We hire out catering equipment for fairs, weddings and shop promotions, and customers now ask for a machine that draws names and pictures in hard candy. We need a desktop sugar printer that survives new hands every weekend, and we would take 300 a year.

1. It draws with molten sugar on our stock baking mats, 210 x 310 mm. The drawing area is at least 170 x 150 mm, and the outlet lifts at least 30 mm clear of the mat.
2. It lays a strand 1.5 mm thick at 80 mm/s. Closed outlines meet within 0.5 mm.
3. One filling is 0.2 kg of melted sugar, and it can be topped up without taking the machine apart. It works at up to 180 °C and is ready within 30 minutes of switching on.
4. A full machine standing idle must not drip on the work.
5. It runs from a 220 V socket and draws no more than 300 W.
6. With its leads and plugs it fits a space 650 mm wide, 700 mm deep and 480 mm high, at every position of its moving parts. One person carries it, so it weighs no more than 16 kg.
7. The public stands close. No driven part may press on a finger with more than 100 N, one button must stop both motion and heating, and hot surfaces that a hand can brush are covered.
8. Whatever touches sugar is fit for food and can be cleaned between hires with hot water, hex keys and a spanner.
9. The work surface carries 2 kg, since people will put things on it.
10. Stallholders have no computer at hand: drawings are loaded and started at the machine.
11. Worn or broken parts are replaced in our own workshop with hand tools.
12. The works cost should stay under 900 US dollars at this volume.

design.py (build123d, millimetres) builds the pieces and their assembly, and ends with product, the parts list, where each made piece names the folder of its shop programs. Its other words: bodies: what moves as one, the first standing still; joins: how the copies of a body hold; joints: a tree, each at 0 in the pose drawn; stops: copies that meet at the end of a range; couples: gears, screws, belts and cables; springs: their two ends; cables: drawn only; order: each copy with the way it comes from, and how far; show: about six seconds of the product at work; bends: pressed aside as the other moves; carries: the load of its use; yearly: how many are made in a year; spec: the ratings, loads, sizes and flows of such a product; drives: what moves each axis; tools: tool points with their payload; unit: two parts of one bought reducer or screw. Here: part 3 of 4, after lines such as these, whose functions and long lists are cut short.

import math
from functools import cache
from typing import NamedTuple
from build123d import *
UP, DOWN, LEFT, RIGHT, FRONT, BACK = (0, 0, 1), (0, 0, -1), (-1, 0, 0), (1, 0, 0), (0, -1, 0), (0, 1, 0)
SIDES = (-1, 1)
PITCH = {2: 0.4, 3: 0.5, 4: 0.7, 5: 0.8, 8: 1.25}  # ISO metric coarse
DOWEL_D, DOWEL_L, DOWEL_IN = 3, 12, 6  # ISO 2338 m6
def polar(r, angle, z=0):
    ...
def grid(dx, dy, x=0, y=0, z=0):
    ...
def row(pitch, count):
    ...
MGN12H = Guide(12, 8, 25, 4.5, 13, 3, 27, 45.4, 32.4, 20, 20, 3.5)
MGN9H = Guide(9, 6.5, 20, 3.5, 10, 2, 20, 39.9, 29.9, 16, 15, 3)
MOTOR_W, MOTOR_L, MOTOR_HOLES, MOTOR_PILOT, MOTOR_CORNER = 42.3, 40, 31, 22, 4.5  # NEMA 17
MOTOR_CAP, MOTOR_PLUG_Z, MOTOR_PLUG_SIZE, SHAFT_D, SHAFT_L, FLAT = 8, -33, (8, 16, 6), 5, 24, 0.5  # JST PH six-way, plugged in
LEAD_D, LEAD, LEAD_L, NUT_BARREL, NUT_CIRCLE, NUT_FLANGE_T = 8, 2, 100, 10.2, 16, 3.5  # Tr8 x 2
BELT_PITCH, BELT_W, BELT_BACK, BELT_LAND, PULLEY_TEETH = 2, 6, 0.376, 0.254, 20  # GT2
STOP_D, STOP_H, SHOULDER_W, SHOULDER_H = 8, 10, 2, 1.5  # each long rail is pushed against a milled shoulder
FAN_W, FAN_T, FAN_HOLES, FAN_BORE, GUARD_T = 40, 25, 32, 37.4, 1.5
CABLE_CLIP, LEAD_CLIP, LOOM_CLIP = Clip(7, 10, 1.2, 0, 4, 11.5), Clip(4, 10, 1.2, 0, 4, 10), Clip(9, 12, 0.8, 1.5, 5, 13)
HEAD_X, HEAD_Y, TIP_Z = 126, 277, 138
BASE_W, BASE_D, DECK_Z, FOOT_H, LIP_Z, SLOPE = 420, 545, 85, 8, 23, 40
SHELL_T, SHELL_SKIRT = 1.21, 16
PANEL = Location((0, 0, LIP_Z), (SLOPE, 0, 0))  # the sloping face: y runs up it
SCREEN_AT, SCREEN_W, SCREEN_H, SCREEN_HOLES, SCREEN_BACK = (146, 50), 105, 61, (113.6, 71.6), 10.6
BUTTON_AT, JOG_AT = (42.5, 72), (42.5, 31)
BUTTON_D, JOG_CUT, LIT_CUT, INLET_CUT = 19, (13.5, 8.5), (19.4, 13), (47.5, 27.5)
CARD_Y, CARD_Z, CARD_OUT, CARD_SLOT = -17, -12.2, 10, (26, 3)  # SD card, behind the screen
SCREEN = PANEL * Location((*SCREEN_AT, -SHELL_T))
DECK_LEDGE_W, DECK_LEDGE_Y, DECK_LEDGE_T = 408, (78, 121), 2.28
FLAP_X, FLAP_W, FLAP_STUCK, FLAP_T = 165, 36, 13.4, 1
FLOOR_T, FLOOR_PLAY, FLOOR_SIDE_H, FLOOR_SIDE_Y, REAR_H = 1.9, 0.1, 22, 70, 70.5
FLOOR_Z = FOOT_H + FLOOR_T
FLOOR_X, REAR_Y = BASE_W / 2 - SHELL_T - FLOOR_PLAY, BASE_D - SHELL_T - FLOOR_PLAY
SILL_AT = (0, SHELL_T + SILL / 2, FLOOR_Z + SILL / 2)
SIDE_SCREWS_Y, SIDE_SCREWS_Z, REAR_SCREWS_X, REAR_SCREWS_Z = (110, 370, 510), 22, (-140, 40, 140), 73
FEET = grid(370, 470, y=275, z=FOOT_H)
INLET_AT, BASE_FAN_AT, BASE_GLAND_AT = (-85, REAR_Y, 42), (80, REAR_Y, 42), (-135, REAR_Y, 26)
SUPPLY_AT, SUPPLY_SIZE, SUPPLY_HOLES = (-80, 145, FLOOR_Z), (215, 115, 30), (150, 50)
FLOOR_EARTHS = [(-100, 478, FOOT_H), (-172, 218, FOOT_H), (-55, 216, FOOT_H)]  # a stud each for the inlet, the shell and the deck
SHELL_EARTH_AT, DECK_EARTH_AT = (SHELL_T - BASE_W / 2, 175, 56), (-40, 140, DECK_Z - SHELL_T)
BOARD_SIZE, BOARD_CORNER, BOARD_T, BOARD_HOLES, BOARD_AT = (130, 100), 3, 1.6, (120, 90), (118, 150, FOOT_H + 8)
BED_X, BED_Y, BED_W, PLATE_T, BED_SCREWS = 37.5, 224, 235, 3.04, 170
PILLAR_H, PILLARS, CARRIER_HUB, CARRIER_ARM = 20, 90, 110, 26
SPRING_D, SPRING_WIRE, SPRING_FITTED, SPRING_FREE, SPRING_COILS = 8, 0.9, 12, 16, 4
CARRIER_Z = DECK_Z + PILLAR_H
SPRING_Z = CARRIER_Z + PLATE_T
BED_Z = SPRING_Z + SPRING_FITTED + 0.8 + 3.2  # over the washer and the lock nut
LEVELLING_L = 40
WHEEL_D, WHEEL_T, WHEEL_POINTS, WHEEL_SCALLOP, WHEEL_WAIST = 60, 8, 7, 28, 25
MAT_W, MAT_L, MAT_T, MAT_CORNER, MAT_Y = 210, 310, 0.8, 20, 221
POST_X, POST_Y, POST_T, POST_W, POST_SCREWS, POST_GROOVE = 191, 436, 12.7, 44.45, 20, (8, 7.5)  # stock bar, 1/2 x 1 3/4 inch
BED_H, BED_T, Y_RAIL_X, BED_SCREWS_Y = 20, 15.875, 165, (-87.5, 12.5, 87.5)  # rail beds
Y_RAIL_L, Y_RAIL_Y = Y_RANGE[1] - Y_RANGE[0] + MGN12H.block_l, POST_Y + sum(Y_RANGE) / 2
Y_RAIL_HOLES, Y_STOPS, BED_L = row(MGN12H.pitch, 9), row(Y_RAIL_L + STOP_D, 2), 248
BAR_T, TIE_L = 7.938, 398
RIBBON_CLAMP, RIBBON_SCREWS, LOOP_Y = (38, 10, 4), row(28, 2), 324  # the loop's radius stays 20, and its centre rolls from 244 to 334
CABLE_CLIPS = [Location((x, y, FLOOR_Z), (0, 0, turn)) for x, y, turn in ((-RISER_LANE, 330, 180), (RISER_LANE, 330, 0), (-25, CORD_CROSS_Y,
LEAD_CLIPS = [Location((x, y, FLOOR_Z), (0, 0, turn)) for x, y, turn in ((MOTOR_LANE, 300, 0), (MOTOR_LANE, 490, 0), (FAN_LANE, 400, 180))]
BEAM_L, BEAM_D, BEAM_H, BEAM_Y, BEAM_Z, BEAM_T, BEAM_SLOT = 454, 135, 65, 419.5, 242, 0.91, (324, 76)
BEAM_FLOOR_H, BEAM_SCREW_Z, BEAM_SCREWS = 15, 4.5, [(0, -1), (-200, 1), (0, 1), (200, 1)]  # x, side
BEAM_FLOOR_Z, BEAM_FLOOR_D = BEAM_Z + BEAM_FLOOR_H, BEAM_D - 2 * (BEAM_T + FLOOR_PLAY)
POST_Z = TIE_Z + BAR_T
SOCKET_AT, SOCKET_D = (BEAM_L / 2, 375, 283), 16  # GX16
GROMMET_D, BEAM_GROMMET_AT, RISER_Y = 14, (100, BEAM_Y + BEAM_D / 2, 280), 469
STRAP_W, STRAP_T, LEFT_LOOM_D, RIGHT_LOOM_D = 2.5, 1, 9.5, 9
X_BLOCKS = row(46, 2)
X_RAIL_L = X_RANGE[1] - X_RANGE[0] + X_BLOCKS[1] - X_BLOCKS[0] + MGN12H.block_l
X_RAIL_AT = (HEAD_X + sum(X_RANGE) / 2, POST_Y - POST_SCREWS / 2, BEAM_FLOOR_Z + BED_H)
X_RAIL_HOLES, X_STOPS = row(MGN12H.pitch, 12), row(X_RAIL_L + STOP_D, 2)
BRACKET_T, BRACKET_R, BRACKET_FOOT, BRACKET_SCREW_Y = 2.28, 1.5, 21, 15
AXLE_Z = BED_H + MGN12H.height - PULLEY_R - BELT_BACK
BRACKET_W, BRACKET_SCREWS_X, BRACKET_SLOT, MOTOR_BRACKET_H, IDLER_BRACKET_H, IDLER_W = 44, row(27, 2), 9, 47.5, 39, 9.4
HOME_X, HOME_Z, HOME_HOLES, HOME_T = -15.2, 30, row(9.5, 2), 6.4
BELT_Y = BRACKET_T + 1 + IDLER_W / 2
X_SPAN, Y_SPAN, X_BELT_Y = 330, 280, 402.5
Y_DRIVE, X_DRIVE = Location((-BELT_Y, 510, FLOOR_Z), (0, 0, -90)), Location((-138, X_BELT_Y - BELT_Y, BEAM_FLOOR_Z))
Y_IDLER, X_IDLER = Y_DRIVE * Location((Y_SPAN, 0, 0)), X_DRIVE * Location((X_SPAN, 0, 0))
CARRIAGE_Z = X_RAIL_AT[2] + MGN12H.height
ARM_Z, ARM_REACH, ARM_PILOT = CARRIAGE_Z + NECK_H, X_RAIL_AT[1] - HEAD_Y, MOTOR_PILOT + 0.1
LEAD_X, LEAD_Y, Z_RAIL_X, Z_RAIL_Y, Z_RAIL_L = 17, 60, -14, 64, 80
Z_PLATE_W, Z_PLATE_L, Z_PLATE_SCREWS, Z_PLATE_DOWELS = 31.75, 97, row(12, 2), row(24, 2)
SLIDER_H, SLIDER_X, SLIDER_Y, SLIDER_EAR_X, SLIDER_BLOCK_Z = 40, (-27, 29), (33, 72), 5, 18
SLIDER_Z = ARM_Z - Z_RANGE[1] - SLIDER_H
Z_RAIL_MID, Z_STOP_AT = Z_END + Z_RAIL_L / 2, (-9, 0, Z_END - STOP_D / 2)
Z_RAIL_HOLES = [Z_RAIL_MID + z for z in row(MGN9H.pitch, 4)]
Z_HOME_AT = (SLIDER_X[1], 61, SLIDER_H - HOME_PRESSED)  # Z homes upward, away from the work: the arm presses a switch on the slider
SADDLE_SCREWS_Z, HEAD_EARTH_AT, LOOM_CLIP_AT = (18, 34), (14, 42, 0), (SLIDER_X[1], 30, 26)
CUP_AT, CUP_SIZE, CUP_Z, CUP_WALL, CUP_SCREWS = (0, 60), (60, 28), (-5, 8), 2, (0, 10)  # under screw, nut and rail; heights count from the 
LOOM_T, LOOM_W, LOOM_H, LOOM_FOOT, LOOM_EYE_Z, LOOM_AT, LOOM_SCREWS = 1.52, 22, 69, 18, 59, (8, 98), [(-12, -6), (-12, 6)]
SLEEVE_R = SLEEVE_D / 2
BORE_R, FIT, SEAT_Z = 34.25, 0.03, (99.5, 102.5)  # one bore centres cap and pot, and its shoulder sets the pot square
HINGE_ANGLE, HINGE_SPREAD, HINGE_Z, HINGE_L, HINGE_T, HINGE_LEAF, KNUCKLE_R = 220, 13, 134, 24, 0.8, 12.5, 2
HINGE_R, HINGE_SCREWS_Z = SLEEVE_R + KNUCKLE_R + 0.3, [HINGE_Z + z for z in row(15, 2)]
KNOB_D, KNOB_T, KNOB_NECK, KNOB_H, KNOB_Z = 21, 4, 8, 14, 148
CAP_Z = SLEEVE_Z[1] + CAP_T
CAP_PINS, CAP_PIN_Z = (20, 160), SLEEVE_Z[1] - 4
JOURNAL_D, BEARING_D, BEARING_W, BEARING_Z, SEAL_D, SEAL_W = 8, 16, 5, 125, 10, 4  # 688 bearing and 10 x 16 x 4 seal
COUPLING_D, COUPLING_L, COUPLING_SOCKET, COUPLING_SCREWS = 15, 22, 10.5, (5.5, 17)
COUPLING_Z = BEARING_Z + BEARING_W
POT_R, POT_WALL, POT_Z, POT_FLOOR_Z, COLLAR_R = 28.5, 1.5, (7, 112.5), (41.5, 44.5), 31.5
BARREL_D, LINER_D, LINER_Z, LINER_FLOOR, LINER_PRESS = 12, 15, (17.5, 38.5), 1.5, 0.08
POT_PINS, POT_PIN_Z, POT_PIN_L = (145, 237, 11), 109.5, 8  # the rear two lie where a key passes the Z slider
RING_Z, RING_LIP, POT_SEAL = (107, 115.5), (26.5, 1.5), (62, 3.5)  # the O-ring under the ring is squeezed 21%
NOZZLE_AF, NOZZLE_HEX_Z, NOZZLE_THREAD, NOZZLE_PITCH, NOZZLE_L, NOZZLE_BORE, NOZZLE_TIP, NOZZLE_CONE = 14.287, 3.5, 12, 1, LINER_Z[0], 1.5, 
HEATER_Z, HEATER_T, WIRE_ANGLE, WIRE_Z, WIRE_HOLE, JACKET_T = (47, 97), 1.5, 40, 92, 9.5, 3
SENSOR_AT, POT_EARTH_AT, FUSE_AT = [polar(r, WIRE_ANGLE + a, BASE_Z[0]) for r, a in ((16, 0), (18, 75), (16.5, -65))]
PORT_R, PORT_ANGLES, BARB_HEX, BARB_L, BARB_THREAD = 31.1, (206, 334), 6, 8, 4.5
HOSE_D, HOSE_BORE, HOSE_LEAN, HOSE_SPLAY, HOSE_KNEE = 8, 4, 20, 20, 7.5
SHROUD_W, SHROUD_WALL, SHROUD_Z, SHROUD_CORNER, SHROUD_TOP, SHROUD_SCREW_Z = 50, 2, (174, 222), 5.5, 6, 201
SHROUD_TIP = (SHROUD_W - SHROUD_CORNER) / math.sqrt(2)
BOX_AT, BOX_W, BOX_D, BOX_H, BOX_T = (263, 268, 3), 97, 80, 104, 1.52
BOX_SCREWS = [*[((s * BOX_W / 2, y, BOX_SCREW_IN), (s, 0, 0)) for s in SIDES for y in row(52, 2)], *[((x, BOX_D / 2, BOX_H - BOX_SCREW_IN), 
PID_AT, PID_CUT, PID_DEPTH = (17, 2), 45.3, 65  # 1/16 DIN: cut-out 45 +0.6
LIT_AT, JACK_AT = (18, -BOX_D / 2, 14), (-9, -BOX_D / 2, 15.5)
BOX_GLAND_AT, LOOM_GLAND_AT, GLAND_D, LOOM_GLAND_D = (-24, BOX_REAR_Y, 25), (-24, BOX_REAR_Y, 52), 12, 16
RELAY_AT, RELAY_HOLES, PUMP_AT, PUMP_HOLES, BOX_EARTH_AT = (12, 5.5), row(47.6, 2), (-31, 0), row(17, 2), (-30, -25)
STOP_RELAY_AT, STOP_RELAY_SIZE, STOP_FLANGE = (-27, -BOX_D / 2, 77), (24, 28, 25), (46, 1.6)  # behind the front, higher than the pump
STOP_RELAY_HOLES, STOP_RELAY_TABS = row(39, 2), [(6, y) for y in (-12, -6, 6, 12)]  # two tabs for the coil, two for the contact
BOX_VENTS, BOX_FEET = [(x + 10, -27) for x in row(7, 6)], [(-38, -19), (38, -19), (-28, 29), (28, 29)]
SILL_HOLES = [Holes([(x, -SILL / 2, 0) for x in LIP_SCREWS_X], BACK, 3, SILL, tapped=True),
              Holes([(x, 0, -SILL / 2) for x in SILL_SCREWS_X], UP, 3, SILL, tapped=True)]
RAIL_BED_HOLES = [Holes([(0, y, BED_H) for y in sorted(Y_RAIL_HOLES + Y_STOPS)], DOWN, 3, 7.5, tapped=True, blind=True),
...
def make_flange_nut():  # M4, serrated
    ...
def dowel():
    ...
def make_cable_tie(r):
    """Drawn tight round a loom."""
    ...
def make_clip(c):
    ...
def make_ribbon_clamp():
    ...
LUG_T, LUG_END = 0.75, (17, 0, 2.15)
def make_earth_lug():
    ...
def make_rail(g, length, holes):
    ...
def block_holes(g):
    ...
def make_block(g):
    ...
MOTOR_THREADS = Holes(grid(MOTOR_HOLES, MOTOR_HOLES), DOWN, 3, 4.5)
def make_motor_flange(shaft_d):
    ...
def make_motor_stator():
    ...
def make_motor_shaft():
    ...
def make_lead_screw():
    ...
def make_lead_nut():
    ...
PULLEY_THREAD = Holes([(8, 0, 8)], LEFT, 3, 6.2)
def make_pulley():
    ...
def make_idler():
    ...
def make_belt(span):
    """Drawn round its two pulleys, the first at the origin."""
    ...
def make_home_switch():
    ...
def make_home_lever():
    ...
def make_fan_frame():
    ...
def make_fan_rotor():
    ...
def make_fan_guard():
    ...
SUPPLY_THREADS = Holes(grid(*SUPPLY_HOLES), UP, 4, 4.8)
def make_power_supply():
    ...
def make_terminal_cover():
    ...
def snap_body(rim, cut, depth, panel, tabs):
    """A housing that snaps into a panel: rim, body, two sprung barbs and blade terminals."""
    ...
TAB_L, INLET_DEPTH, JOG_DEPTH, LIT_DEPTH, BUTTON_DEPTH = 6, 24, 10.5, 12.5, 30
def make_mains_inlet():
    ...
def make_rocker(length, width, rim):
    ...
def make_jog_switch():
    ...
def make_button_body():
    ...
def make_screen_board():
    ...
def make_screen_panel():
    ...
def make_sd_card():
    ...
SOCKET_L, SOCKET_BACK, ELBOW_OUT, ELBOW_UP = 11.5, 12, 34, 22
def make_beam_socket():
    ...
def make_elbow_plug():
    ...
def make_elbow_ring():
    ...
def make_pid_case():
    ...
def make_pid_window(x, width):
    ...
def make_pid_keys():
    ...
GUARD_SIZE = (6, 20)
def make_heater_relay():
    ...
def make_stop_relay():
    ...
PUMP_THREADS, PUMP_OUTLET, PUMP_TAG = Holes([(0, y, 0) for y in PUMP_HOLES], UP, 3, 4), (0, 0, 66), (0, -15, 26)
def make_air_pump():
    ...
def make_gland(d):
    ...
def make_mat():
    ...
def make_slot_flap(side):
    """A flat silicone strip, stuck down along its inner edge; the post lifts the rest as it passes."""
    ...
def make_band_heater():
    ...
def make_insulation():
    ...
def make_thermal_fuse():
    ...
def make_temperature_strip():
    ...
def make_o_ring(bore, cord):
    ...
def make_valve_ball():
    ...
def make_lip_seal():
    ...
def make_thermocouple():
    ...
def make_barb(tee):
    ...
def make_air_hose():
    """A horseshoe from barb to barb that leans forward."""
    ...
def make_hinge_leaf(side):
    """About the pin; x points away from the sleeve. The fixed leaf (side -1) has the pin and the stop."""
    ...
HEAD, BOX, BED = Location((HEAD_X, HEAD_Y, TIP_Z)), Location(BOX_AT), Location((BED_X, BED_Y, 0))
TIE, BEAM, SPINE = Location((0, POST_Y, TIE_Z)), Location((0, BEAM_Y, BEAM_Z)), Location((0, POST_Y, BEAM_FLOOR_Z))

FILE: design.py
CARRIAGE, ARM, SLIDER = Location((HEAD_X, X_RAIL_AT[1], CARRIAGE_Z)), Location((HEAD_X, HEAD_Y, ARM_Z)), Location((HEAD_X, HEAD_Y, SLIDER_Z))
Y_RAILS, X_RAIL = [Location((s * Y_RAIL_X, Y_RAIL_Y, FLOOR_Z + BED_H), (0, 0, 90)) for s in SIDES], Location(X_RAIL_AT)
Z_PLATE = ARM * Location((Z_RAIL_X, Z_RAIL_Y, 0))
MOTORS = [Y_DRIVE * at((0, 0, AXLE_Z), BACK, UP), X_DRIVE * at((0, 0, AXLE_Z), BACK, LEFT), HEAD * at((0, 0, CAP_Z), DOWN, polar(1, 45))]  # Y, X, feed
FEED_SHAFT, FEED = HEAD * at((0, 0, CAP_Z), DOWN, polar(1, 135)), HEAD * Rotation(0, 0, 135)
Z_MOTOR = ARM * at((LEAD_X, LEAD_Y, BAR_T), DOWN, BACK)
IDLERS = [place * at((0, 0, AXLE_Z), BACK, RIGHT) for place in (Y_IDLER, X_IDLER)]
SWITCH_PLATE, CUP = SLIDER * at(Z_HOME_AT, RIGHT, BACK), ARM * Location((0, 0, -Z_PLATE_L))
HOMES = [*[place * at((HOME_X, 0, HOME_Z), FRONT, UP) for place in (Y_IDLER, X_IDLER)], SWITCH_PLATE * Location((0, 0, BRACKET_T))]
STOPS = [*[rail * Location((y, 0, 0)) for rail in Y_RAILS for y in Y_STOPS], *[X_RAIL * Location((x, 0, 0)) for x in X_STOPS], Z_PLATE * at(Z_STOP_AT, FRONT)]
BRACKET_SCREWS = foot_screws(Y_DRIVE, Y_IDLER) + foot_screws(X_DRIVE, X_IDLER)
FANS = [at((BASE_FAN_AT[0], REAR_Y - FLOOR_T - FAN_T, BASE_FAN_AT[2]), BACK, RIGHT), HEAD * Location((0, 0, SHROUD_Z[1]), (0, 0, 45))]
GUARDS = [at(BASE_FAN_AT, BACK, RIGHT), FANS[1] * Location((0, 0, FAN_T))]
SHROUD, SHROUD_SCREW = HEAD * Rotation(0, 0, 45), HEAD * at((0, -SHROUD_TIP, SHROUD_SCREW_Z), FRONT)
HINGE = HEAD * Location(polar(HINGE_R, HINGE_ANGLE, HINGE_Z), (0, 0, HINGE_ANGLE))
PORTS = [HEAD * Location(polar(PORT_R, a, CAP_Z), (0, 0, a)) for a in PORT_ANGLES]
TEE = PORTS[1] * Rotation(0, 0, 97)
WHEELS = [BED * Location(p, (0, 0, turn)) for p, turn in zip(grid(BED_SCREWS, BED_SCREWS), (90, 90, 100, 100))]
SKIRT_SCREWS = [*[at((s * BASE_W / 2, y, SIDE_SCREWS_Z), (s, 0, 0)) for s in SIDES for y in SIDE_SCREWS_Y], *[at((x, BASE_D, REAR_SCREWS_Z), BACK) for x in REAR_SCREWS_X]]
COVER_SCREWS = [BEAM * at((x, s * BEAM_D / 2, BEAM_SCREW_Z), (0, s, 0)) for x, s in BEAM_SCREWS]
BUTTON, JOG, INLET = PANEL * Location(BUTTON_AT), PANEL * Location(JOG_AT), at(INLET_AT, BACK, RIGHT)
SOCKET = at(SOCKET_AT, RIGHT, UP) * Location((0, 0, -BEAM_T))
LOOM = ARM * Location((*LOOM_AT, BAR_T))
PID, LIT, JACK = BOX * Location((*PID_AT, BOX_H)), BOX * at(LIT_AT, FRONT, RIGHT), BOX * at(JACK_AT, FRONT, RIGHT)
RELAY, PUMP = BOX * Location((*RELAY_AT, BOX_T)), BOX * Location((*PUMP_AT, BOX_T))
STOP_RELAY = BOX * at(STOP_RELAY_AT, BACK, RIGHT)
SOCKET_GUARD, BOX_FIXINGS = BOX * Location((JACK_AT[0] - 5, -30, 26)), [BOX * at(p, out) for p, out in BOX_SCREWS]
ANCHOR, FUSE = SLIDER * at(LOOM_CLIP_AT, RIGHT, BACK), HEAD * at(FUSE_AT, DOWN, (*FUSE_AT[:2], 0))
GLANDS, LOOM_GLAND = [at(BASE_GLAND_AT, BACK), BOX * at(BOX_GLAND_AT, BACK)], BOX * at(LOOM_GLAND_AT, BACK)

LOOM_TIES = [at(BEAM_GROMMET_AT, FRONT, RIGHT) * Location((0, 0, BEAM_T + 2 + STRAP_W / 2)), LOOM * at((2 + STRAP_W / 2, 0, LOOM_EYE_Z), RIGHT, BACK)]  # behind the grommets
EARTH_STUDS, WELD_STUDS = [*[Location(p) for p in FLOOR_EARTHS], BOX * Location(BOX_EARTH_AT)], [at(SHELL_EARTH_AT, RIGHT, BACK), at(DECK_EARTH_AT, DOWN, LEFT)]
LUGS = [*[EARTH_STUDS[0] * Location((0, 0, FLOOR_T + k * LUG_T), (0, 0, turn)) for k, turn in enumerate((90, 0, 180))],  # inlet, power supply, box cord
        *[p * Location((0, 0, t), (0, 0, turn)) for p, t, turn in zip(EARTH_STUDS[1:], (FLOOR_T, FLOOR_T, BOX_T), (180, 0, 0))],  # to the shell, to the deck, box
        *[p * Location((0, 0, 1)) for p in WELD_STUDS], SLIDER * at(HEAD_EARTH_AT, DOWN, RIGHT), HEAD * at(POT_EARTH_AT, DOWN, (POT_EARTH_AT[1], -POT_EARTH_AT[0], 0))]  # shell, deck, slider, pot


def lifted(place, z):
    return place * Location((0, 0, z))


def flipped(place, z=0):
    return place * Location((0, 0, z), (180, 0, 0))


def heads(place, holes, lift=0):
    """Screws in the mouths of holes, or on the floors of their counterbores."""
    return [lifted(place * at(p, -Vector(holes.into)), lift - (holes.seat[1] if holes.seat else 0)) for p in holes.at]


def far_heads(place, holes):
    """Screws put into through holes from the far side."""
    return [lifted(place * at(p, holes.into), holes.depth) for p in holes.at]


def dowels(place, *tables):
    """Pins pressed into blind holes."""
    return [lifted(p, -DOWEL_IN) for holes in tables for p in heads(place, holes)]


def in_bore(angle, z, d):
    """A button head screw whose rim bears on the sleeve's bore."""
    return HEAD * at(polar(math.sqrt(BORE_R ** 2 - (0.95 * d) ** 2), angle, z), polar(-1, angle))


if __name__ == "__main__":
    stiffener, rail_bed, post, wheel, spring = make_deck_stiffener(), make_rail_bed(), make_post(), make_levelling_wheel(), make_bed_spring()
    motor_bracket, idler_bracket, belt_clamp = make_motor_bracket(), make_idler_bracket(), make_belt_clamp()
    assembly = Compound(children=[
        Location() * make_floor_tray(),  # Floor tray-1
        Location() * make_base_shell(),  # Base shell-1
        Location((0, 0, DECK_Z - SHELL_T - DECK_LEDGE_T)) * make_deck_ledge(),  # Deck ledge-1
        Location() * make_deck_plate(),  # Deck plate-1
        *[Location((x, BED_Y, DECK_Z - SHELL_T)) * stiffener for x in STIFFENERS_X],  # Deck stiffener
        Location(SILL_AT) * make_front_sill(),  # Front sill-1
        *[p * button_screw(3, 8) for p in heads(Location(SILL_AT), SILL_HOLES[1], FLOOR_T)],  # Sill screw
        *[p * button_screw(3, 6) for p in heads(Location(SILL_AT), SILL_HOLES[0], SHELL_T) + SKIRT_SCREWS],  # Shell screw
        *[flipped(p, -SHELL_T - FLOOR_PLAY - FLOOR_T) * clinch_nut(3) for p in SKIRT_SCREWS],  # Shell nut
        *[Location(p) * turned((1.65, 0), (1.65, -2.2), (3.4, -2.2), (3.4, -FOOT_H), (6.25, -FOOT_H), (7.5, 0)) for p in FEET],  # Foot
        *[flipped(Location(p), -2.2) * button_screw(3, 8) for p in FEET],  # Foot screw
        *[lifted(Location(p), FLOOR_T) * clinch_nut(3) for p in FEET],  # Foot nut
        Location((-FLAP_X, 0, DECK_Z)) * make_slot_flap(-1),  # Left flap-1
        Location((FLAP_X, 0, DECK_Z)) * make_slot_flap(1),  # Right flap-1

        Location(SUPPLY_AT) * make_power_supply(),  # Power supply-1
        Location(SUPPLY_AT) * make_terminal_cover(),  # Terminal cover-1
        *[p * button_screw(4, 5) for p in heads(Location(SUPPLY_AT), SUPPLY_THREADS, FLOOR_T)],  # Supply screw
        INLET * make_mains_inlet(),  # Mains inlet-1
        INLET * Location((14, 0, 0), (0, 0, 90)) * make_rocker(17, 10, 3),  # Mains rocker-1
        Location(BOARD_AT) * make_controller_board(),  # Controller board-1
        *[Location((x, y, FOOT_H)) * sleeve(3, 4.2, z - FOOT_H) for x, y, z in grid(*BOARD_HOLES, *BOARD_AT)],  # Board standoff
        *[lifted(Location(p), BOARD_T) * button_screw(3, 6) for p in grid(*BOARD_HOLES, *BOARD_AT)],  # Board screw
        *[p * clinch_stud(4, 12) for p in EARTH_STUDS],  # Earth stud
        *[p * weld_stud(4, 10) for p in WELD_STUDS],  # Shell earth stud
        *[p * make_earth_lug() for p in LUGS],  # Earth lug
        *[lifted(p, LUG_T) * make_flange_nut() for p in LUGS[2:8]],  # Earth nut
        lifted(LUGS[8], LUG_T) * button_screw(4, 8),  # Earth screw-1
        lifted(LUGS[9], LUG_T) * button_screw(4, 6),  # Pot earth screw-1
        *[p * make_clip(CABLE_CLIP) for p in CABLE_CLIPS],  # Cable clip
        *[p * make_clip(LEAD_CLIP) for p in LEAD_CLIPS],  # Lead clip
        *[lifted(p, 2 * CABLE_CLIP.t) * button_screw(4, 8) for p in FLOOR_CLIP_SCREWS],  # Clip screw
        *[flipped(p, -FLOOR_T) * clinch_nut(4) for p in FLOOR_CLIP_NUTS],  # Clip nut
        *[p * make_ribbon_clamp() for p in RIBBON_CLAMPS],  # Ribbon clamp
        *[lifted(p, RIBBON_CLAMP[2]) * button_screw(4, 10) for p in ribbon_screws(RIBBON_CLAMPS)],  # Ribbon screw
        *[p * make_gland(GLAND_D) for p in GLANDS],  # Cable gland
        *[flipped(p, -t) * hex_nut(GLAND_D, 17, 4) for p, t in zip(GLANDS, (FLOOR_T, BOX_T))],  # Gland nut
        *[p * make_fan_frame() for p in FANS],  # Fan frame
        *[p * make_fan_rotor() for p in FANS],  # Fan rotor
        *[p * make_fan_guard() for p in GUARDS],  # Fan guard
        *[GUARDS[0] * Location(p) * cap_screw(3, 35) for p in grid(FAN_HOLES, FAN_HOLES, z=GUARD_T)],  # Base fan screw
        *[flipped(FANS[0] * Location(p)) * nut(3) for p in grid(FAN_HOLES, FAN_HOLES)],  # Base fan nut
        SCREEN * make_screen_board(),  # Screen module-1
        SCREEN * make_screen_panel(),  # Touch panel-1
        *[flipped(SCREEN * Location(p)) * weld_stud(3, 16) for p in grid(*SCREEN_HOLES)],  # Screen stud
        *[flipped(SCREEN * Location(p), -SCREEN_BACK) * nut(3) for p in grid(*SCREEN_HOLES)],  # Screen nut
        SCREEN * Location((BASE_W / 2 + CARD_OUT - SCREEN_AT[0], CARD_Y, CARD_Z)) * make_sd_card(),  # SD card-1
        BUTTON * make_button_body(),  # Stop button-1
        lifted(BUTTON, -4) * sleeve(13.1, 17.6, 6),  # Button ring-1
        BUTTON * turned((0, -1.5), (6.5, -1.5), (6.5, 2), (6.2, 2.3), (0, 2.3)),  # Button plunger-1
        flipped(BUTTON, -SHELL_T) * hex_nut(BUTTON_D, 22, 3),  # Button nut-1
        JOG * make_jog_switch(),  # Jog switch-1

        *[BED * Location(p) * hex_nut(4, 7, PILLAR_H) for p in grid(PILLARS, PILLARS, z=DECK_Z)],  # Bed pillar
        *[BED * at(p, way) * button_screw(4, 10) for z, way in ((DECK_Z - 2 * SHELL_T, DOWN), (SPRING_Z, UP)) for p in grid(PILLARS, PILLARS, z=z)],  # Pillar screw
        lifted(BED, CARRIER_Z) * make_bed_carrier(),  # Bed carrier-1
        lifted(BED, BED_Z) * make_bed_plate(),  # Bed plate-1
        *[lifted(p, BED_Z + PLATE_T) * sunk_screw(4, LEVELLING_L) for p in WHEELS],  # Levelling screw
        *[flipped(p, BED_Z) * nut(4) for p in WHEELS],  # Levelling nut
        *[lifted(p, SPRING_Z + SPRING_FITTED) * washer(4) for p in WHEELS],  # Bed washer
        *[lifted(p, SPRING_Z) * spring for p in WHEELS],  # Bed spring
        *[lifted(p, CARRIER_Z - WHEEL_T) * wheel for p in WHEELS],  # Levelling wheel
        *[flipped(p, CARRIER_Z - WHEEL_T) * heat_insert(4, 6) for p in WHEELS],  # Wheel insert
        Location((BED_X, MAT_Y, BED_Z + PLATE_T)) * make_mat(),  # Mat-1

        *[Location((s * Y_RAIL_X, Y_RAIL_Y, FLOOR_Z)) * rail_bed for s in SIDES],  # Rail bed
        *[p * button_screw(4, 10) for s in SIDES for p in heads(Location((s * Y_RAIL_X, Y_RAIL_Y, FLOOR_Z)), RAIL_BED_HOLES[1], FLOOR_T)],  # Rail bed screw
        *[p * make_rail(MGN12H, Y_RAIL_L, len(Y_RAIL_HOLES)) for p in Y_RAILS],  # Y rail
        *[p * Location((POST_Y - Y_RAIL_Y, 0, 0)) * make_block(MGN12H) for p in Y_RAILS],  # Y block
        *[p * Location((y, 0, MGN12H.rail_h - MGN12H.sink)) * cap_screw(3, 10) for p in Y_RAILS for y in Y_RAIL_HOLES],  # Y rail screw
        *[p * sleeve(3.2, STOP_D, STOP_H) for p in STOPS],  # End stop
        *[lifted(p, STOP_H) * cap_screw(3, 16) for p in STOPS],  # End stop screw
        *[p * motor_bracket for p in (Y_DRIVE, X_DRIVE)],  # Motor bracket
        *[p * idler_bracket for p in (Y_IDLER, X_IDLER)],  # Idler bracket
        *[lifted(p, BRACKET_T) * button_screw(4, 8) for p in BRACKET_SCREWS],  # Bracket screw
        *[flipped(p, -FLOOR_T) * clinch_nut(4) for p in BRACKET_SCREWS],  # Bracket nut
        *[p * make_motor_flange(SHAFT_D) for p in MOTORS],  # Motor flange
        *[p * make_motor_stator() for p in MOTORS],  # Motor stator
        *[p * make_motor_shaft() for p in (*MOTORS[:2], FEED_SHAFT)],  # Motor shaft
        *[p * cap_screw(3, 6) for motor in MOTORS[:2] for p in heads(motor, MOTOR_THREADS, BRACKET_T)],  # Motor screw
        *[lifted(p, BELT_Y) * make_pulley() for p in MOTORS[:2]],  # Pulley
        *[p * set_screw(3, 6) for motor in MOTORS[:2] for p in heads(lifted(motor, BELT_Y), PULLEY_THREAD)],  # Pulley screw
        *[lifted(p, BELT_Y) * make_idler() for p in IDLERS],  # Idler
        *[lifted(p, BELT_Y - IDLER_W / 2) * sleeve(5, 8, IDLER_W) for p in IDLERS],  # Idler race
        *[lifted(p, BRACKET_T) * washer(5) for p in IDLERS],  # Idler washer
        *[lifted(p, BELT_Y + IDLER_W / 2) * cap_screw(5, 20) for p in IDLERS],  # Idler screw
        *[flipped(p) * make_lock_nut() for p in IDLERS],  # Idler nut
        Y_DRIVE * at((0, BELT_Y + BELT_W / 2, AXLE_Z), FRONT, RIGHT) * make_belt(Y_SPAN),  # Y belt-1
        X_DRIVE * at((0, BELT_Y + BELT_W / 2, AXLE_Z), FRONT, RIGHT) * make_belt(X_SPAN),  # X belt-1
        *[p * belt_clamp for p in (TIE * Rotation(0, 0, 90), Location((HEAD_X, X_BELT_Y, CARRIAGE_Z)))],  # Belt clamp
        *[p * cap_screw(3, 10) for p in heads(TIE, TIE_HOLES[1]) + heads(CARRIAGE, CARRIAGE_HOLES[1])],  # Belt clamp screw
        *[p * make_home_switch() for p in HOMES],  # Home switch
        *[p * make_home_lever() for p in HOMES],  # Home lever
        *[p * Location((x, 0, HOME_T)) * cap_screw(2, 10) for p in HOMES[:2] for x in HOME_HOLES],  # Switch screw

        TIE * make_gantry_tie(),  # Gantry tie-1
        *[p * cap_screw(3, 8) for p in heads(TIE, TIE_HOLES[0])],  # Y block screw
        *[Location((s * POST_X, POST_Y, POST_Z)) * post for s in SIDES],  # Post
        *[p * cap_screw(5, 20) for p in far_heads(TIE, TIE_HOLES[2])],  # Post screw
        *[lifted(p, -DOWEL_L) * dowel() for p in heads(TIE, TIE_HOLES[4])],  # Datum pin
        *[p * dowel() for s in SIDES for p in dowels(Location((s * POST_X, POST_Y, POST_Z)), *POST_HOLES[2:4])],  # Post dowel
        BEAM * make_beam_floor(),  # Beam floor-1
        *[Location((s * POST_X, RISER_Y, BEAM_FLOOR_Z)) * grommet(2) for s in SIDES],  # Riser grommet
        SPINE * make_spine(),  # Spine-1
        *[p * washer(5) for p in heads(SPINE, SPINE_HOLES[0])],  # Spine washer
        *[p * cap_screw(5, 35) for p in heads(SPINE, SPINE_HOLES[0], 1)],  # Spine screw
        X_RAIL * make_rail(MGN12H, X_RAIL_L, len(X_RAIL_HOLES)),  # X rail-1
        *[Location((HEAD_X + x, *X_RAIL_AT[1:])) * make_block(MGN12H) for x in X_BLOCKS],  # X block
        *[X_RAIL * Location((x, 0, MGN12H.rail_h - MGN12H.sink)) * cap_screw(3, 8) for x in X_RAIL_HOLES],  # X rail screw
        BEAM * make_beam_cover(),  # Beam cover-1
        *[p * button_screw(3, 6) for p in COVER_SCREWS],  # Cover screw
        *[flipped(p, -BEAM_T - FLOOR_PLAY - FLOOR_T) * clinch_nut(3) for p in COVER_SCREWS],  # Cover nut
        at(BEAM_GROMMET_AT, BACK) * grommet(BEAM_T),  # Beam grommet-1
        SOCKET * make_beam_socket(),  # Beam socket-1
        lifted(SOCKET, BEAM_T) * hex_nut(SOCKET_D, 18, 2),  # Socket nut-1
        SOCKET * make_elbow_plug(),  # Elbow plug-1
        SOCKET * make_elbow_ring(),  # Elbow ring-1

        CARRIAGE * make_x_carriage(),  # X carriage-1
        *[p * cap_screw(3, 8) for p in heads(CARRIAGE, CARRIAGE_HOLES[0])],  # X block screw
        ARM * make_head_arm(),  # Head arm-1
        *[p * cap_screw(5, 16) for p in far_heads(ARM, ARM_HOLES[2])],  # Arm screw
        *[p * dowel() for p in dowels(CARRIAGE, CARRIAGE_HOLES[3]) + dowels(Z_PLATE, Z_PLATE_HOLES[2])],  # Arm dowel
        LOOM * make_loom_bracket(),  # Loom bracket-1
        LOOM * at((0, 0, LOOM_EYE_Z), RIGHT) * grommet(LOOM_T),  # Loom grommet-1
        *[p * make_cable_tie(LEFT_LOOM_D / 2) for p in LOOM_TIES],  # Cable tie
        *[LOOM * Location((x, y, LOOM_T)) * button_screw(3, 8) for x, y in LOOM_SCREWS],  # Loom screw
        Z_MOTOR * make_motor_flange(LEAD_D),  # Z motor flange-1
        Z_MOTOR * make_motor_stator(),  # Z motor stator-1
        Z_MOTOR * make_lead_screw(),  # Lead screw-1
        SLIDER * Location((LEAD_X, LEAD_Y, 0)) * make_lead_nut(),  # Lead nut-1
        *[p * cap_screw(3, 8) for p in heads(ARM, ARM_HOLES[0])],  # Z motor screw
        *[p * cap_screw(3, 10) for p in heads(SLIDER, SLIDER_HOLES[2], NUT_FLANGE_T)],  # Flange screw
        Z_PLATE * make_z_plate(),  # Z plate-1
        *[p * cap_screw(4, 16) for p in far_heads(ARM, ARM_HOLES[1])],  # Z plate screw
        Z_PLATE * at((0, 0, Z_RAIL_MID), FRONT, UP) * make_rail(MGN9H, Z_RAIL_L, len(Z_RAIL_HOLES)),  # Z rail-1
        SLIDER * at((Z_RAIL_X, Z_RAIL_Y, SLIDER_BLOCK_Z), FRONT, UP) * make_block(MGN9H),  # Z block-1
        *[Z_PLATE * at((0, MGN9H.sink - MGN9H.rail_h, z), FRONT) * cap_screw(3, 8) for z in Z_RAIL_HOLES],  # Z rail screw
        SLIDER * make_z_slider(),  # Z slider-1
        *[p * cap_screw(3, 8) for p in heads(SLIDER, SLIDER_HOLES[0])],  # Z block screw
        SWITCH_PLATE * make_switch_plate(),  # Switch plate-1
        *[p * button_screw(3, 6) for p in heads(SLIDER, SLIDER_HOLES[6], BRACKET_T)],  # Switch plate screw
        *[HOMES[2] * Location((x, 0, HOME_T)) * cap_screw(2, 8) for x in HOME_HOLES],  # Z switch screw
        ANCHOR * make_clip(LOOM_CLIP),  # Loom clip-1
        ANCHOR * at((0, -LOOM_CLIP.width / 2 - 1.2, LOOM_CLIP.axis), BACK) * sleeve(LOOM_CLIP.d, LOOM_CLIP.d + 2 * LOOM_CLIP.rubber, LOOM_CLIP.width + 2.4),  # Loom clip liner-1
        *[p * button_screw(LOOM_CLIP.screw, 10) for p in heads(SLIDER, SLIDER_HOLES[5], 2 * LOOM_CLIP.t)],  # Loom clip screw
        CUP * make_drip_cup(),  # Drip cup-1
        *[p * button_screw(3, 10) for p in heads(Z_PLATE, Z_PLATE_HOLES[3], -CUP_Z[0])],  # Cup screw

        HEAD * make_head_sleeve(),  # Head sleeve-1
        *[in_bore(90, SLIDER_Z - TIP_Z + z, 4) * button_screw(4, 10) for z in SADDLE_SCREWS_Z],  # Saddle screw
        HEAD * make_fill_lid(),  # Fill lid-1
        HEAD * at((0, -SLEEVE_R, KNOB_Z), FRONT) * make_lid_knob(),  # Lid knob-1
        in_bore(270, KNOB_Z, 3) * button_screw(3, 8),  # Knob screw-1
        HINGE * Rotation(0, 0, -HINGE_SPREAD) * make_hinge_leaf(-1),  # Fixed leaf-1
        HINGE * Rotation(0, 0, HINGE_SPREAD) * make_hinge_leaf(1),  # Lid leaf-1
        *[p * pan_screw(2, 3) for holes in (SLEEVE_HOLES[5], LID_HOLES[0]) for p in heads(HEAD, holes, HINGE_T)],  # Hinge screw
        HEAD * make_melt_pot(),  # Melt pot-1
        HEAD * make_barrel_liner(),  # Barrel liner-1
        HEAD * make_pot_seat(),  # Pot seat-1
        lifted(HEAD, (SEAT_Z[1] + RING_Z[0]) / 2) * make_o_ring(*POT_SEAL),  # Pot seal-1
        HEAD * make_pot_ring(),  # Pot ring-1
        *[HEAD * at(polar(COLLAR_R - 3 + POT_PIN_L, a, POT_PIN_Z), polar(1, a)) * set_screw(3, POT_PIN_L) for a in POT_PINS],  # Pot screw
        HEAD * make_temperature_strip(),  # Temperature strip-1
        HEAD * at(polar(SLEEVE_R, WIRE_ANGLE, WIRE_Z), polar(1, WIRE_ANGLE)) * grommet(3.2, WIRE_HOLE, 1.25),  # Heater grommet-1
        HEAD * make_nozzle(),  # Nozzle-1
        lifted(HEAD, BALL_Z) * make_valve_ball(),  # Valve ball-1
        lifted(HEAD, VALVE_SPRING_Z[0]) * make_valve_spring(),  # Valve spring-1
        HEAD * make_band_heater(),  # Band heater-1
        HEAD * make_insulation(),  # Insulation-1
        HEAD * at(SENSOR_AT, DOWN) * make_thermocouple(),  # Thermocouple-1
        FUSE * make_thermal_fuse(),  # Thermal fuse-1
        lifted(FUSE, LUG_T) * button_screw(3, 5),  # Fuse screw-1
        HEAD * make_dome_cover(),  # Dome cover-1
        HEAD * make_head_cap(),  # Head cap-1
        *[HEAD * at(polar(SLEEVE_R, a, CAP_PIN_Z), polar(1, a)) * button_screw(3, 8) for a in CAP_PINS],  # Cap screw
        *[p * cap_screw(3, 16) for p in heads(HEAD, CAP_HOLES[0])],  # Feed motor screw
        lifted(HEAD, BEARING_Z) * sleeve(10.7, BEARING_D, BEARING_W),  # Bearing outer ring-1

        lifted(HEAD, BEARING_Z) * sleeve(JOURNAL_D, 10.6, BEARING_W),  # Bearing inner ring-1
        lifted(HEAD, BEARING_Z - SEAL_W) * make_lip_seal(),  # Lip seal-1
        FEED * make_auger(),  # Auger-1
        lifted(FEED, COUPLING_Z) * make_coupling(),  # Coupling-1
        *[FEED * at((d / 2 - FLAT + 4, 0, COUPLING_Z + z), RIGHT) * set_screw(3, 4) for d, z in zip((JOURNAL_D, SHAFT_D), COUPLING_SCREWS)],  # Coupling screw
        *[p * button_screw(5, 5) for p in heads(HEAD, CAP_CROSS_HOLES[2])],  # Boss plug
        SHROUD * make_motor_shroud(),  # Motor shroud-1
        *[p * heat_insert(3, 4) for p in (*[FANS[1] * Location(q) for q in grid(FAN_HOLES, FAN_HOLES)], SHROUD_SCREW)],  # Shroud insert
        lifted(SHROUD_SCREW, (MOTOR_W - MOTOR_CORNER) / math.sqrt(2) + 5 - SHROUD_TIP) * set_screw(3, 5),  # Shroud screw-1
        *[GUARDS[1] * Location(p) * button_screw(3, 30) for p in grid(FAN_HOLES, FAN_HOLES, z=GUARD_T)],  # Head fan screw
        PORTS[0] * make_barb(False),  # Hose barb-1
        TEE * make_barb(True),  # Hose tee-1
        HEAD * make_air_hose(),  # Air hose-1

        BOX * make_box_body(),  # Box body-1
        BOX * make_box_bottom(),  # Box bottom-1
        *[p * button_screw(3, 5) for p in BOX_FIXINGS],  # Box screw
        *[flipped(p, -2 * BOX_T - FLOOR_PLAY) * clinch_nut(3) for p in BOX_FIXINGS],  # Box nut
        *[BOX * Location(p) * turned((0, 0), (0, -BOX_AT[2]), (4.3, -BOX_AT[2]), (5, 0)) for p in BOX_FEET],  # Box foot
        PID * make_pid_case(),  # Temperature controller-1
        PID * make_pid_window(13, 13),  # Red readout-1
        PID * make_pid_window(0, 10),  # Green readout-1
        PID * make_pid_keys(),  # Keypad-1
        LIT * snap_body((21, 15, 2), LIT_CUT, LIT_DEPTH, BOX_T, [(x, 0) for x in row(7, 3)]),  # Heater switch-1
        LIT * make_rocker(15, 10, 2),  # Heater rocker-1
        JACK * turned((0, -13), (3.25, -13), (3.25, -8), (4, -8), (4, 0), (5, 0), (5, 2), (2.85, 2), (2.85, -7.5), (1, -7.5), (1, 1), (0, 1)),  # DC socket-1
        flipped(JACK, -BOX_T) * hex_nut(8, 11, 2),  # DC socket nut-1
        SOCKET_GUARD * turned((0, 0), (1.5, 0), (GUARD_SIZE[0] / 2, 3), (GUARD_SIZE[0] / 2, GUARD_SIZE[1] - 3), (1.5, GUARD_SIZE[1]), (0, GUARD_SIZE[1])),  # Socket guard-1
        RELAY * make_heater_relay(),  # Solid state relay-1
        *[RELAY * Location((x, 0, 3)) * button_screw(4, 6) for x in RELAY_HOLES],  # Relay screw
        *[flipped(RELAY * Location((x, 0, 0)), -BOX_T) * clinch_nut(4) for x in RELAY_HOLES],  # Relay nut
        lifted(STOP_RELAY, BOX_T) * make_stop_relay(),  # Stop relay-1
        *[flipped(STOP_RELAY * Location((0, y, 0))) * button_screw(3, 6) for y in STOP_RELAY_HOLES],  # Stop relay screw
        *[lifted(STOP_RELAY * Location((0, y, 0)), BOX_T + STOP_FLANGE[1]) * nut(3) for y in STOP_RELAY_HOLES],  # Stop relay nut
        LOOM_GLAND * make_gland(LOOM_GLAND_D),  # Loom gland-1
        flipped(LOOM_GLAND, -BOX_T) * hex_nut(LOOM_GLAND_D, 22, 5),  # Loom gland nut-1
        PUMP * make_air_pump(),  # Air pump-1
        *[p * button_screw(3, 5) for p in heads(PUMP, PUMP_THREADS, BOX_T)],  # Pump screw
    ])


# ================================================================ The product
def made(name, material, finish, **more):
    return {name: {"folder": name.lower().replace(" ", "_"), "material": material, "finish": finish, **more}}


def standard(size, *names, **more):
    return {name: {"bought": size, **more} for name in names}


def unit(bought, *parts):
    """The parts of one bought unit: name, material, finish, grams and what else is to say."""
    return {name: {"bought": bought, "material": material, "finish": finish, "grams": grams, **dict(*more)} for name, material, finish, grams, *more in parts}


def thread(male, d, z0, z1, pitch=None):
    return {"threads": [{"male": male, "d": d, "pitch": pitch or PITCH[d], "from": (0, 0, z0), "to": (0, 0, z1)}]}


def tapped(h):
    return {"threads": [{"male": False, "d": h.d, "pitch": PITCH[h.d], "from": p, "to": tuple(Vector(p) + Vector(h.into) * h.depth)} for p in h.at]}


STEEL, SHEET_AL, BAR_AL, STAINLESS = "steel DC01", "aluminium 5052-H32", "aluminium 6061-T6", "stainless steel 304"
BLACK, ANODISED, SOFT = "#1f2229 paint", "#17181c anodised", {"flexible": True}
pieces = {
    **made("Base shell", STEEL, BLACK), **made("Deck ledge", STEEL, BLACK), **made("Deck plate", STEEL, BLACK), **made("Deck stiffener", STEEL, BLACK),
    **made("Floor tray", SHEET_AL, ANODISED), **made("Front sill", BAR_AL, "aluminium"), **made("Controller board", "FR4", "green plastic"),
    **made("Bed carrier", SHEET_AL, BLACK), **made("Bed plate", SHEET_AL, "aluminium"), **made("Levelling wheel", "ABS", "#8a8a8c plastic"), **made("Bed spring", "spring steel", "steel"),
    **made("Rail bed", BAR_AL, "aluminium"), **made("Gantry tie", BAR_AL, "aluminium"), **made("Post", BAR_AL, ANODISED),
    **made("Motor bracket", STEEL, "zinc steel"), **made("Idler bracket", STEEL, "zinc steel"), **made("Belt clamp", BAR_AL, "aluminium"),
    **made("Beam floor", SHEET_AL, ANODISED), **made("Spine", BAR_AL, ANODISED), **made("Beam cover", STEEL, BLACK),
    **made("X carriage", BAR_AL, ANODISED), **made("Head arm", BAR_AL, ANODISED), **made("Z plate", BAR_AL, ANODISED),
    **made("Z slider", BAR_AL, "aluminium"), **made("Loom bracket", STEEL, BLACK), **made("Switch plate", STEEL, "zinc steel"), **made("Drip cup", "PA12", "#1b1c24 plastic"),
    **made("Head sleeve", BAR_AL, "aluminium"), **made("Fill lid", SHEET_AL, "aluminium"), **made("Lid knob", "brass C360", "brass"), **made("Head cap", BAR_AL, ANODISED),
    **made("Coupling", "stainless steel 303", "stainless steel"), **made("Auger", STAINLESS, "stainless steel"), **made("Valve spring", STAINLESS, "stainless steel"),
    **made("Pot ring", "PTFE", "white plastic"), **made("Pot seat", "PTFE", "white plastic"), **made("Barrel liner", "PTFE", "white plastic"),
    **made("Melt pot", BAR_AL, "aluminium", **thread(False, NOZZLE_THREAD, POT_Z[0], LINER_Z[0], NOZZLE_PITCH)),
    **made("Nozzle", "brass C260", "brass", **thread(True, NOZZLE_THREAD, POT_Z[0] + NOZZLE_RELIEF[1], NOZZLE_L, NOZZLE_PITCH)),  # lead-free, for food
    **made("Dome cover", "silicone", "#dcdde0 plastic"), **made("Motor shroud", "PA12", "#1b1c24 plastic"),
    **made("Box body", SHEET_AL, "aluminium"), **made("Box bottom", SHEET_AL, "aluminium"),

    **standard("ISO4762 M2x8", "Z switch screw"), **standard("ISO4762 M2x10", "Switch screw"), **standard("ISO4762 M3x6", "Motor screw"), **standard("ISO4762 M3x35", "Base fan screw"),
    **standard("ISO4762 M3x8", "Y block screw", "X block screw", "Z block screw", "X rail screw", "Z rail screw", "Z motor screw"),
    **standard("ISO4762 M3x10", "Y rail screw", "Belt clamp screw", "Flange screw"), **standard("ISO4762 M3x16", "End stop screw"),
    **standard("ISO4762 M4x16", "Z plate screw"), **standard("ISO4762 M5x16", "Arm screw"), **standard("ISO4762 M5x20", "Post screw", "Idler screw"), **standard("ISO4762 M5x35", "Spine screw"),
    **standard("ISO7380 M3x6", "Shell screw", "Cover screw", finish="blackened steel"), **standard("ISO7380 M3x6", "Board screw", "Switch plate screw"),
    **standard("ISO7380 M3x5", "Pump screw", "Fuse screw"), **standard("ISO7380 M3x10", "Cup screw"), **standard("ISO7380 M4x6", "Pot earth screw", "Relay screw"), **standard("ISO7380 M5x10", "Loom clip screw"),
    **standard("ISO7380 M3x8", "Sill screw", "Foot screw", "Loom screw"), **standard("ISO7380 M3x30", "Head fan screw"), **standard("ISO7380 M4x5", "Supply screw"),  # the supply takes 4 of thread at most
    **standard("ISO7380 M4x8", "Bracket screw", "Earth screw", "Clip screw"), **standard("ISO7380 M4x10", "Pillar screw", "Rail bed screw", "Ribbon screw"),
    **standard("ISO10642 M4x40", "Levelling screw"), **standard("ISO4026 M3x5", "Shroud screw"), **standard("ISO4026 M3x6", "Pulley screw"),
    **standard("ISO2338 3x12", "Datum pin", "Post dowel", "Arm dowel"), **standard("ORING 62x3.5", "Pot seal", material="silicone", finish="red rubber"),  # food grade, to 200 C
    **{name: {"bought": size, "material": STAINLESS, "finish": "stainless steel"} for name, size in (
        ("Feed motor screw", "ISO4762 M3x16"), ("Saddle screw", "ISO7380 M4x10"), ("Knob screw", "ISO7380 M3x8"), ("Hinge screw", "ISO7045 M2x3"),
        ("Pot screw", "ISO4026 M3x8"), ("Cap screw", "ISO7380 M3x8"), ("Coupling screw", "ISO4026 M3x4"), ("Boss plug", "ISO7380 M5x5"), ("Valve ball", "BALL 5"), ("Box screw", "ISO7380 M3x5"), ("Stop relay screw", "ISO7380 M3x6"))},
    **standard("ISO4032 M3", "Screen nut", "Base fan nut", "Stop relay nut"), **standard("ISO4032 M4", "Levelling nut"), **standard("ISO7040 M5", "Idler nut"),
    **standard("ISO7089 M4", "Bed washer"), **standard("ISO7089 M5", "Idler washer", "Spine washer"),
    **standard("CLINCH M3", "Shell nut", "Foot nut", "Cover nut", "Box nut"), **standard("CLINCH M4", "Bracket nut", "Clip nut", "Relay nut"), **standard("STANDOFF M3x8", "Board standoff"), **standard("STUD M4x12", "Earth stud"),
    **standard("INSERT M3x4", "Shroud insert"), **standard("INSERT M4x6", "Wheel insert"), **standard("BEARING 688", "Bearing inner ring", "Bearing outer ring"),
    **standard("FOOT 10x3", "Box foot"), **standard("GLAND M12", "Cable gland"), **standard("GLAND M16", "Loom gland"), **standard("JACK 5.5x2.1", "DC socket", finish="nickel"),
    **unit("gland locknut M12 x 1.5", ("Gland nut", "PA6", "black plastic", 1, thread(False, GLAND_D, 0, 4, 1.5))),
    **unit("gland locknut M16 x 1.5", ("Loom gland nut", "PA6", "black plastic", 1.3, thread(False, LOOM_GLAND_D, 0, 5, 1.5))),
    **unit("panel nut M8 x 1", ("DC socket nut", "brass", "nickel", 1, thread(False, 8, 0, 2, 1))),
    **unit("weld stud M3 x 16, ISO 13918 PT, steel 4.8", ("Screen stud", "mild steel", "copper", 0.8, thread(True, 3, 1, 16))),
    **unit("weld stud M4 x 10, ISO 13918 PT, steel 4.8", ("Shell earth stud", "mild steel", "copper", 1, thread(True, 4, 1, 10))),
    **unit("hexagon pillar M4 x 20, tapped through, nickel-plated brass", ("Bed pillar", "brass", "nickel", 5.6, thread(False, 4, 0, PILLAR_H))),
    **unit("serrated flange nut M4, class 8, zinc plated", ("Earth nut", "steel", "zinc steel", 1.46, thread(False, 4, 0, 4.6))),
    **unit("nylon P-clip 7 mm, 10 wide, M4, black", ("Cable clip", "PA66", "black plastic", 0.7)),
    **unit("nylon P-clip 4 mm, 10 wide, M4, black", ("Lead clip", "PA66", "black plastic", 0.55)),
    **unit("cushioned cable clamp for 9 mm, steel band in a rubber sleeve, for an M5 screw", ("Loom clip", "steel", "zinc steel", 5.2), ("Loom clip liner", "rubber EPDM", "black rubber", 1)),
    **unit("flat cable clamp, screw-on, 20 wide, nylon", ("Ribbon clamp", "PA66", "black plastic", 1.2)),
    **unit("cable tie 2.5 wide, nylon, cut short", ("Cable tie", "PA66", "black plastic", 0.15, SOFT)),
    **unit("spacer sleeve 3.2 x 8 x 10, steel", ("End stop", "mild steel", "zinc steel", 3.3)),
    **unit("crimp ring terminal M4, 0.5-1.5 mm2", ("Earth lug", "copper, tinned", "tin", 0.6)),
    **unit("rubber foot 15 x 8, screw hole M3, 5 kg", ("Foot", "rubber", "black rubber", 1.6)),
    **unit("rubber grommet for a 14 mm hole, 14 x 10, 1 mm panel", ("Beam grommet", "rubber", "black rubber", 1, SOFT)),
    **unit("rubber grommet for a 14 mm hole, 14 x 10, 1.5 mm panel", ("Loom grommet", "rubber", "black rubber", 1, SOFT)),
    **unit("rubber grommet for a 14 mm hole, 14 x 10, 2 mm panel", ("Riser grommet", "rubber", "black rubber", 1, SOFT)),
    **unit("silicone grommet for a 9.5 mm hole, 9.5 x 7, 3.2 mm panel", ("Heater grommet", "silicone", "black rubber", 0.3, SOFT)),

    **unit("profile rail and carriage miniature 12, long, 225 long, 3.72 kN", ("Y rail", "bearing steel", "ground steel", 146), ("Y block", "bearing steel", "ground steel", 54, tapped(block_holes(MGN12H)))),
    **unit("profile rail and carriage miniature 12, long, two carriages, 291 long, 3.72 kN", ("X rail", "bearing steel", "ground steel", 189), ("X block", "bearing steel", "ground steel", 54, tapped(block_holes(MGN12H)))),
    **unit("profile rail and carriage miniature 9, long, 80 long, 2.55 kN", ("Z rail", "bearing steel", "ground steel", 30), ("Z block", "bearing steel", "ground steel", 26, tapped(block_holes(MGN9H)))),
    **unit("stepper motor 17HS4401, NEMA 17, 1.7 A, 0.42 N m", ("Motor flange", "die-cast aluminium", "aluminium", 27, tapped(MOTOR_THREADS)),
           ("Motor stator", "laminated steel", "black paint", 249), ("Motor shaft", "stainless steel 303", "ground steel", 4)),
    **unit("stepper motor 17HS4401-T8 with Tr8 x 2 lead screw and nut, 1.7 A, 0.42 N m", ("Z motor flange", "die-cast aluminium", "black paint", 27, tapped(MOTOR_THREADS)), ("Z motor stator", "laminated steel", "black paint", 249),
           ("Lead screw", STAINLESS, "rolled steel", 35, thread(True, LEAD_D, 3, LEAD_L, LEAD)), ("Lead nut", "brass", "brass", 14, thread(False, LEAD_D, -5, 10, LEAD))),
    **unit("toothed pulley 2GT-20T-W6-B5", ("Pulley", "aluminium 6061", "aluminium", 6, tapped(PULLEY_THREAD))),
    **unit("idler pulley GT2, 20 teeth, 6 mm belt, on two ball bearings, bore 5", ("Idler", "aluminium 6061", "aluminium", 3), ("Idler race", "bearing steel", "ground steel", 2)),
    **unit("timing belt round-tooth 2 mm, 6 wide, endless, 600 long, 300 teeth", ("Y belt", "rubber", "black rubber", 4.5, SOFT)),
    **unit("timing belt round-tooth 2 mm, 6 wide, endless, 700 long, 350 teeth", ("X belt", "rubber", "black rubber", 5.2, SOFT)),

    **unit("power supply LRS-200-24, 230 V in, 24 V 200 W", ("Power supply", "aluminium", "aluminium", 660, tapped(SUPPLY_THREADS)), ("Terminal cover", "PC", "clear", 2.6)),
    **unit("mains inlet module AC-01A, IEC C14 with 2-pole switch and 3.15 A fuse, snap-in", ("Mains inlet", "PA6", "black plastic", 27), ("Mains rocker", "PC", "red plastic", 1.5)),
    **unit("axial fan 40 x 40 x 25, 24 V 2 W", ("Fan frame", "PBT-GF30", "black plastic", 19), ("Fan rotor", "PBT-GF30", "dark grey plastic", 13)),
    **unit("wire finger guard 40 x 40", ("Fan guard", "steel", "chrome", 5)),
    **unit("serial touch screen 5 inch with SD socket, 5 V 2 W", ("Screen module", "FR4", "green plastic", 55), ("Touch panel", "PET", "#3f5478 plastic", 75)),
    **unit("SD memory card", ("SD card", "ABS", "#2a3f94 plastic", 2)),
    **unit("panel push button 19 mm, latching, flush, 5 A, lit 24 V", ("Stop button", STAINLESS, "stainless steel", 21, thread(True, BUTTON_D, 0, -16, 1)), ("Button ring", "PC", "#f0485a plastic", 0.6),
           ("Button plunger", STAINLESS, "stainless steel", 3.6), ("Button nut", "brass", "nickel", 4.2, thread(False, BUTTON_D, 0, 3, 1))),
    **unit("rectangular rocker switch 15 x 10.5, cut-out 13.5 x 8.5, on-off-on, 3 A", ("Jog switch", "PA6", "black plastic", 1.9)),
    **unit("lever microswitch SS-5GL, 5 A", ("Home switch", "PBT", "black plastic", 1.6), ("Home lever", "stainless spring steel 301", "stainless steel", 0.15, SOFT)),
    **unit("panel socket GX16-6, rear mounted, 5 A", ("Beam socket", "zinc", "nickel", 11.5, thread(True, SOCKET_D, 0, SOCKET_L, 1)), ("Socket nut", "brass", "nickel", 1.4, thread(False, SOCKET_D, 0, 2, 1))),
    **unit("elbow plug GX16-6, 5 A", ("Elbow plug", "zinc", "nickel", 26), ("Elbow ring", "brass", "nickel", 5, thread(False, SOCKET_D, 6, 13, 1))),
    **unit("panel temperature controller 48 x 48, short case, 230 V, relay output 3 A", ("Temperature controller", "ABS", "black plastic", 110),
           ("Red readout", "PC", "#e0405a plastic", 1), ("Green readout", "PC", "#5c9a6a plastic", 1), ("Keypad", "PET", "#9aa0a8 plastic", 1)),
    **unit("lit rocker switch KCD1-101N, 6 A, 230 V", ("Heater switch", "PA6", "black plastic", 3.2), ("Heater rocker", "PC", "#a01820 plastic", 1.1)),
    **unit("diode 1N4002 and resettable fuse 0.3 A in a heat-shrink sleeve, in line", ("Socket guard", "polyolefin", "black plastic", 0.8)),
    **unit("solid state relay 10 A, 24 to 380 V AC, control 3 to 32 V DC", ("Solid state relay", "PBT", "black plastic", 103)),
    **unit("power relay with fixing flange and blade terminals, 24 V DC coil 1 W, contact 10 A 250 V AC", ("Stop relay", "PBT", "black plastic", 30)),
    **unit("diaphragm air pump 27 x 66, 24 V 4 W, 3 l/min", ("Air pump", "steel", "zinc steel", 62, tapped(PUMP_THREADS))),

    **unit("silicone baking mat 310 x 210, glass-reinforced", ("Mat", "silicone", "#d9dedf plastic", 70)),
    **unit("self-adhesive silicone seal strip 36 x 1, cut to 381, left", ("Left flap", "silicone", "#8f93a0 plastic", 16, SOFT)),
    **unit("self-adhesive silicone seal strip 36 x 1, cut to 381, right", ("Right flap", "silicone", "#8f93a0 plastic", 16, SOFT)),
    **unit("silicone band heater 57 x 50 x 1.5, 230 V 150 W, moulded-in leads", ("Band heater", "silicone", "red rubber", 24)),
    **unit("thermal fuse 216 C 10 A, sleeved, in a screw-on clip", ("Thermal fuse", STAINLESS, "stainless steel", 1.2)),
    **unit("insulation wrap, 3 mm glass fibre felt sealed in foil", ("Insulation", "glass fibre felt", "aluminium", 7)),
    **unit("temperature strip 50 x 14 on polyimide, self-adhesive", ("Temperature strip", "polyimide", "#141416 plastic", 0.3, SOFT)),
    **unit("screw-in thermocouple type K, M3", ("Thermocouple", STAINLESS, "stainless steel", 0.6, thread(True, 3, 0, -3))),
    **unit("rotary shaft seal 10 x 16 x 4, food-grade FKM with PTFE lip", ("Lip seal", "rubber FKM", "brown rubber", 0.8)),
    **unit("torque hinge 24 x 25, stainless, 0.12 N m, with stop", ("Fixed leaf", STAINLESS, "stainless steel", 3), ("Lid leaf", STAINLESS, "stainless steel", 2)),
    **unit("hose barb M5, hose 4 mm, straight, nickel-plated", ("Hose barb", "brass", "nickel", 3, thread(True, 5, 0, -BARB_THREAD))),
    **unit("hose barb M5, hose 4 mm, run tee, nickel-plated", ("Hose tee", "brass", "nickel", 4, thread(True, 5, 0, -BARB_THREAD))),
    **unit("clear silicone hose 4 x 8", ("Air hose", "silicone", "clear", 8, {"tube": HOSE_D, **SOFT})),
}

bodies = {"base": []}


def copies(name, first=1, last=None):
    return [f"{name}-{k}" for k in range(first, (last or first) + 1)]


def put(body, names, way=UP, travel=40, **how):
    """A step of assembly; it also notes which body each copy moves with (a dictionary, where they differ)."""
    names = [names] if isinstance(names, str) else names
    for name in names:
        if not name.startswith("@"):
            bodies.setdefault(names[name] if isinstance(names, dict) else body, []).append(name)
    return {"put": list(names), **(how or {"from": way, "travel": travel})}


def group(name, steps, way=UP, travel=60, **how):
    return [{"group": name, "steps": steps}, put(None, "@" + name, way, travel, **how)]


def members(steps):
    return [name for step in steps for name in (members(step["steps"]) if "group" in step else step["put"]) if not name.startswith("@")]


def axis_of(place, sign=1):
    return tuple(place.z_axis.direction * sign)


def rail_screws(body, name, blocks, way, *lots):
    """A rail's screws in lots, for each of which its blocks are slid out of the way."""
    return [{**put(body, [f"{name}-{k}" for k in lot], way), "aside": dict.fromkeys(blocks, shift)} for lot, shift in lots]


def belt_drive(n, axis, body, out, **idler_way):
    """Motor, idler and belt of one axis."""
    back = tuple(-v for v in out)
    return [*group(f"{axis} motor unit", [
                put(body, f"Motor bracket-{n}"), put(None, {f"Motor flange-{n}": body, f"Motor stator-{n}": body, f"Motor shaft-{n}": f"{axis} rotor"}, back),
                put(body, copies("Motor screw", 4 * n - 3, 4 * n), out), put(f"{axis} rotor", f"Pulley-{n}", out), put(f"{axis} rotor", f"Pulley screw-{n}", tuple(MOTORS[n - 1].x_axis.direction))]),
            *group(f"{axis} idler unit", [
                put(body, f"Idler screw-{n}"), put(None, {f"Idler race-{n}": body, f"Idler-{n}": f"{axis} idler"}, back), put(body, f"Idler washer-{n}", back), put(body, f"Idler bracket-{n}", back),
                put(body, f"Idler nut-{n}", back), put(body, [f"Home switch-{n}", f"Home lever-{n}"], back), put(body, copies("Switch screw", 2 * n - 1, 2 * n), back)], **idler_way),
            put(body, f"{axis.upper()} belt-1", in_place="wound"), put(body, copies("Bracket screw", 4 * n - 3, 4 * n))]


OUT, IN = axis_of(PANEL), axis_of(PANEL, -1)
deck = [
    put("base", "Deck plate-1"), put("base", copies("Deck stiffener", 1, 2) + ["Shell earth stud-2"], DOWN), put("base", "Earth lug-8", DOWN), put("base", "Earth nut-6", DOWN),
    *group("bed and carrier", [
        put("base", "Bed carrier-1"), put("base", copies("Bed pillar", 1, 4), DOWN), put("base", copies("Pillar screw", 5, 8)), put("base", copies("Bed spring", 1, 4)), put("bed", copies("Bed washer", 1, 4)),
        *group("bed plate", [put("bed", "Bed plate-1"), put("bed", copies("Levelling screw", 1, 4)), put("bed", copies("Levelling nut", 1, 4), DOWN)]),
        *[step for k in range(1, 5) for step in group(f"wheel {k}", [put("bed", f"Levelling wheel-{k}"), put("bed", f"Wheel insert-{k}", DOWN)], DOWN)]]),
    put("base", copies("Pillar screw", 1, 4), DOWN)]
order = [
    put("base", "Floor tray-1"), put("base", copies("Foot nut", 1, 4)), put("base", copies("Bracket nut", 1, 4) + copies("Clip nut", 1, 12) + copies("Board standoff", 1, 4) + copies("Earth stud", 1, 3), DOWN),
    *[put("base", copies("Shell nut", k, k + 2), way, 20) for k, way in ((1, RIGHT), (4, LEFT), (7, FRONT))],
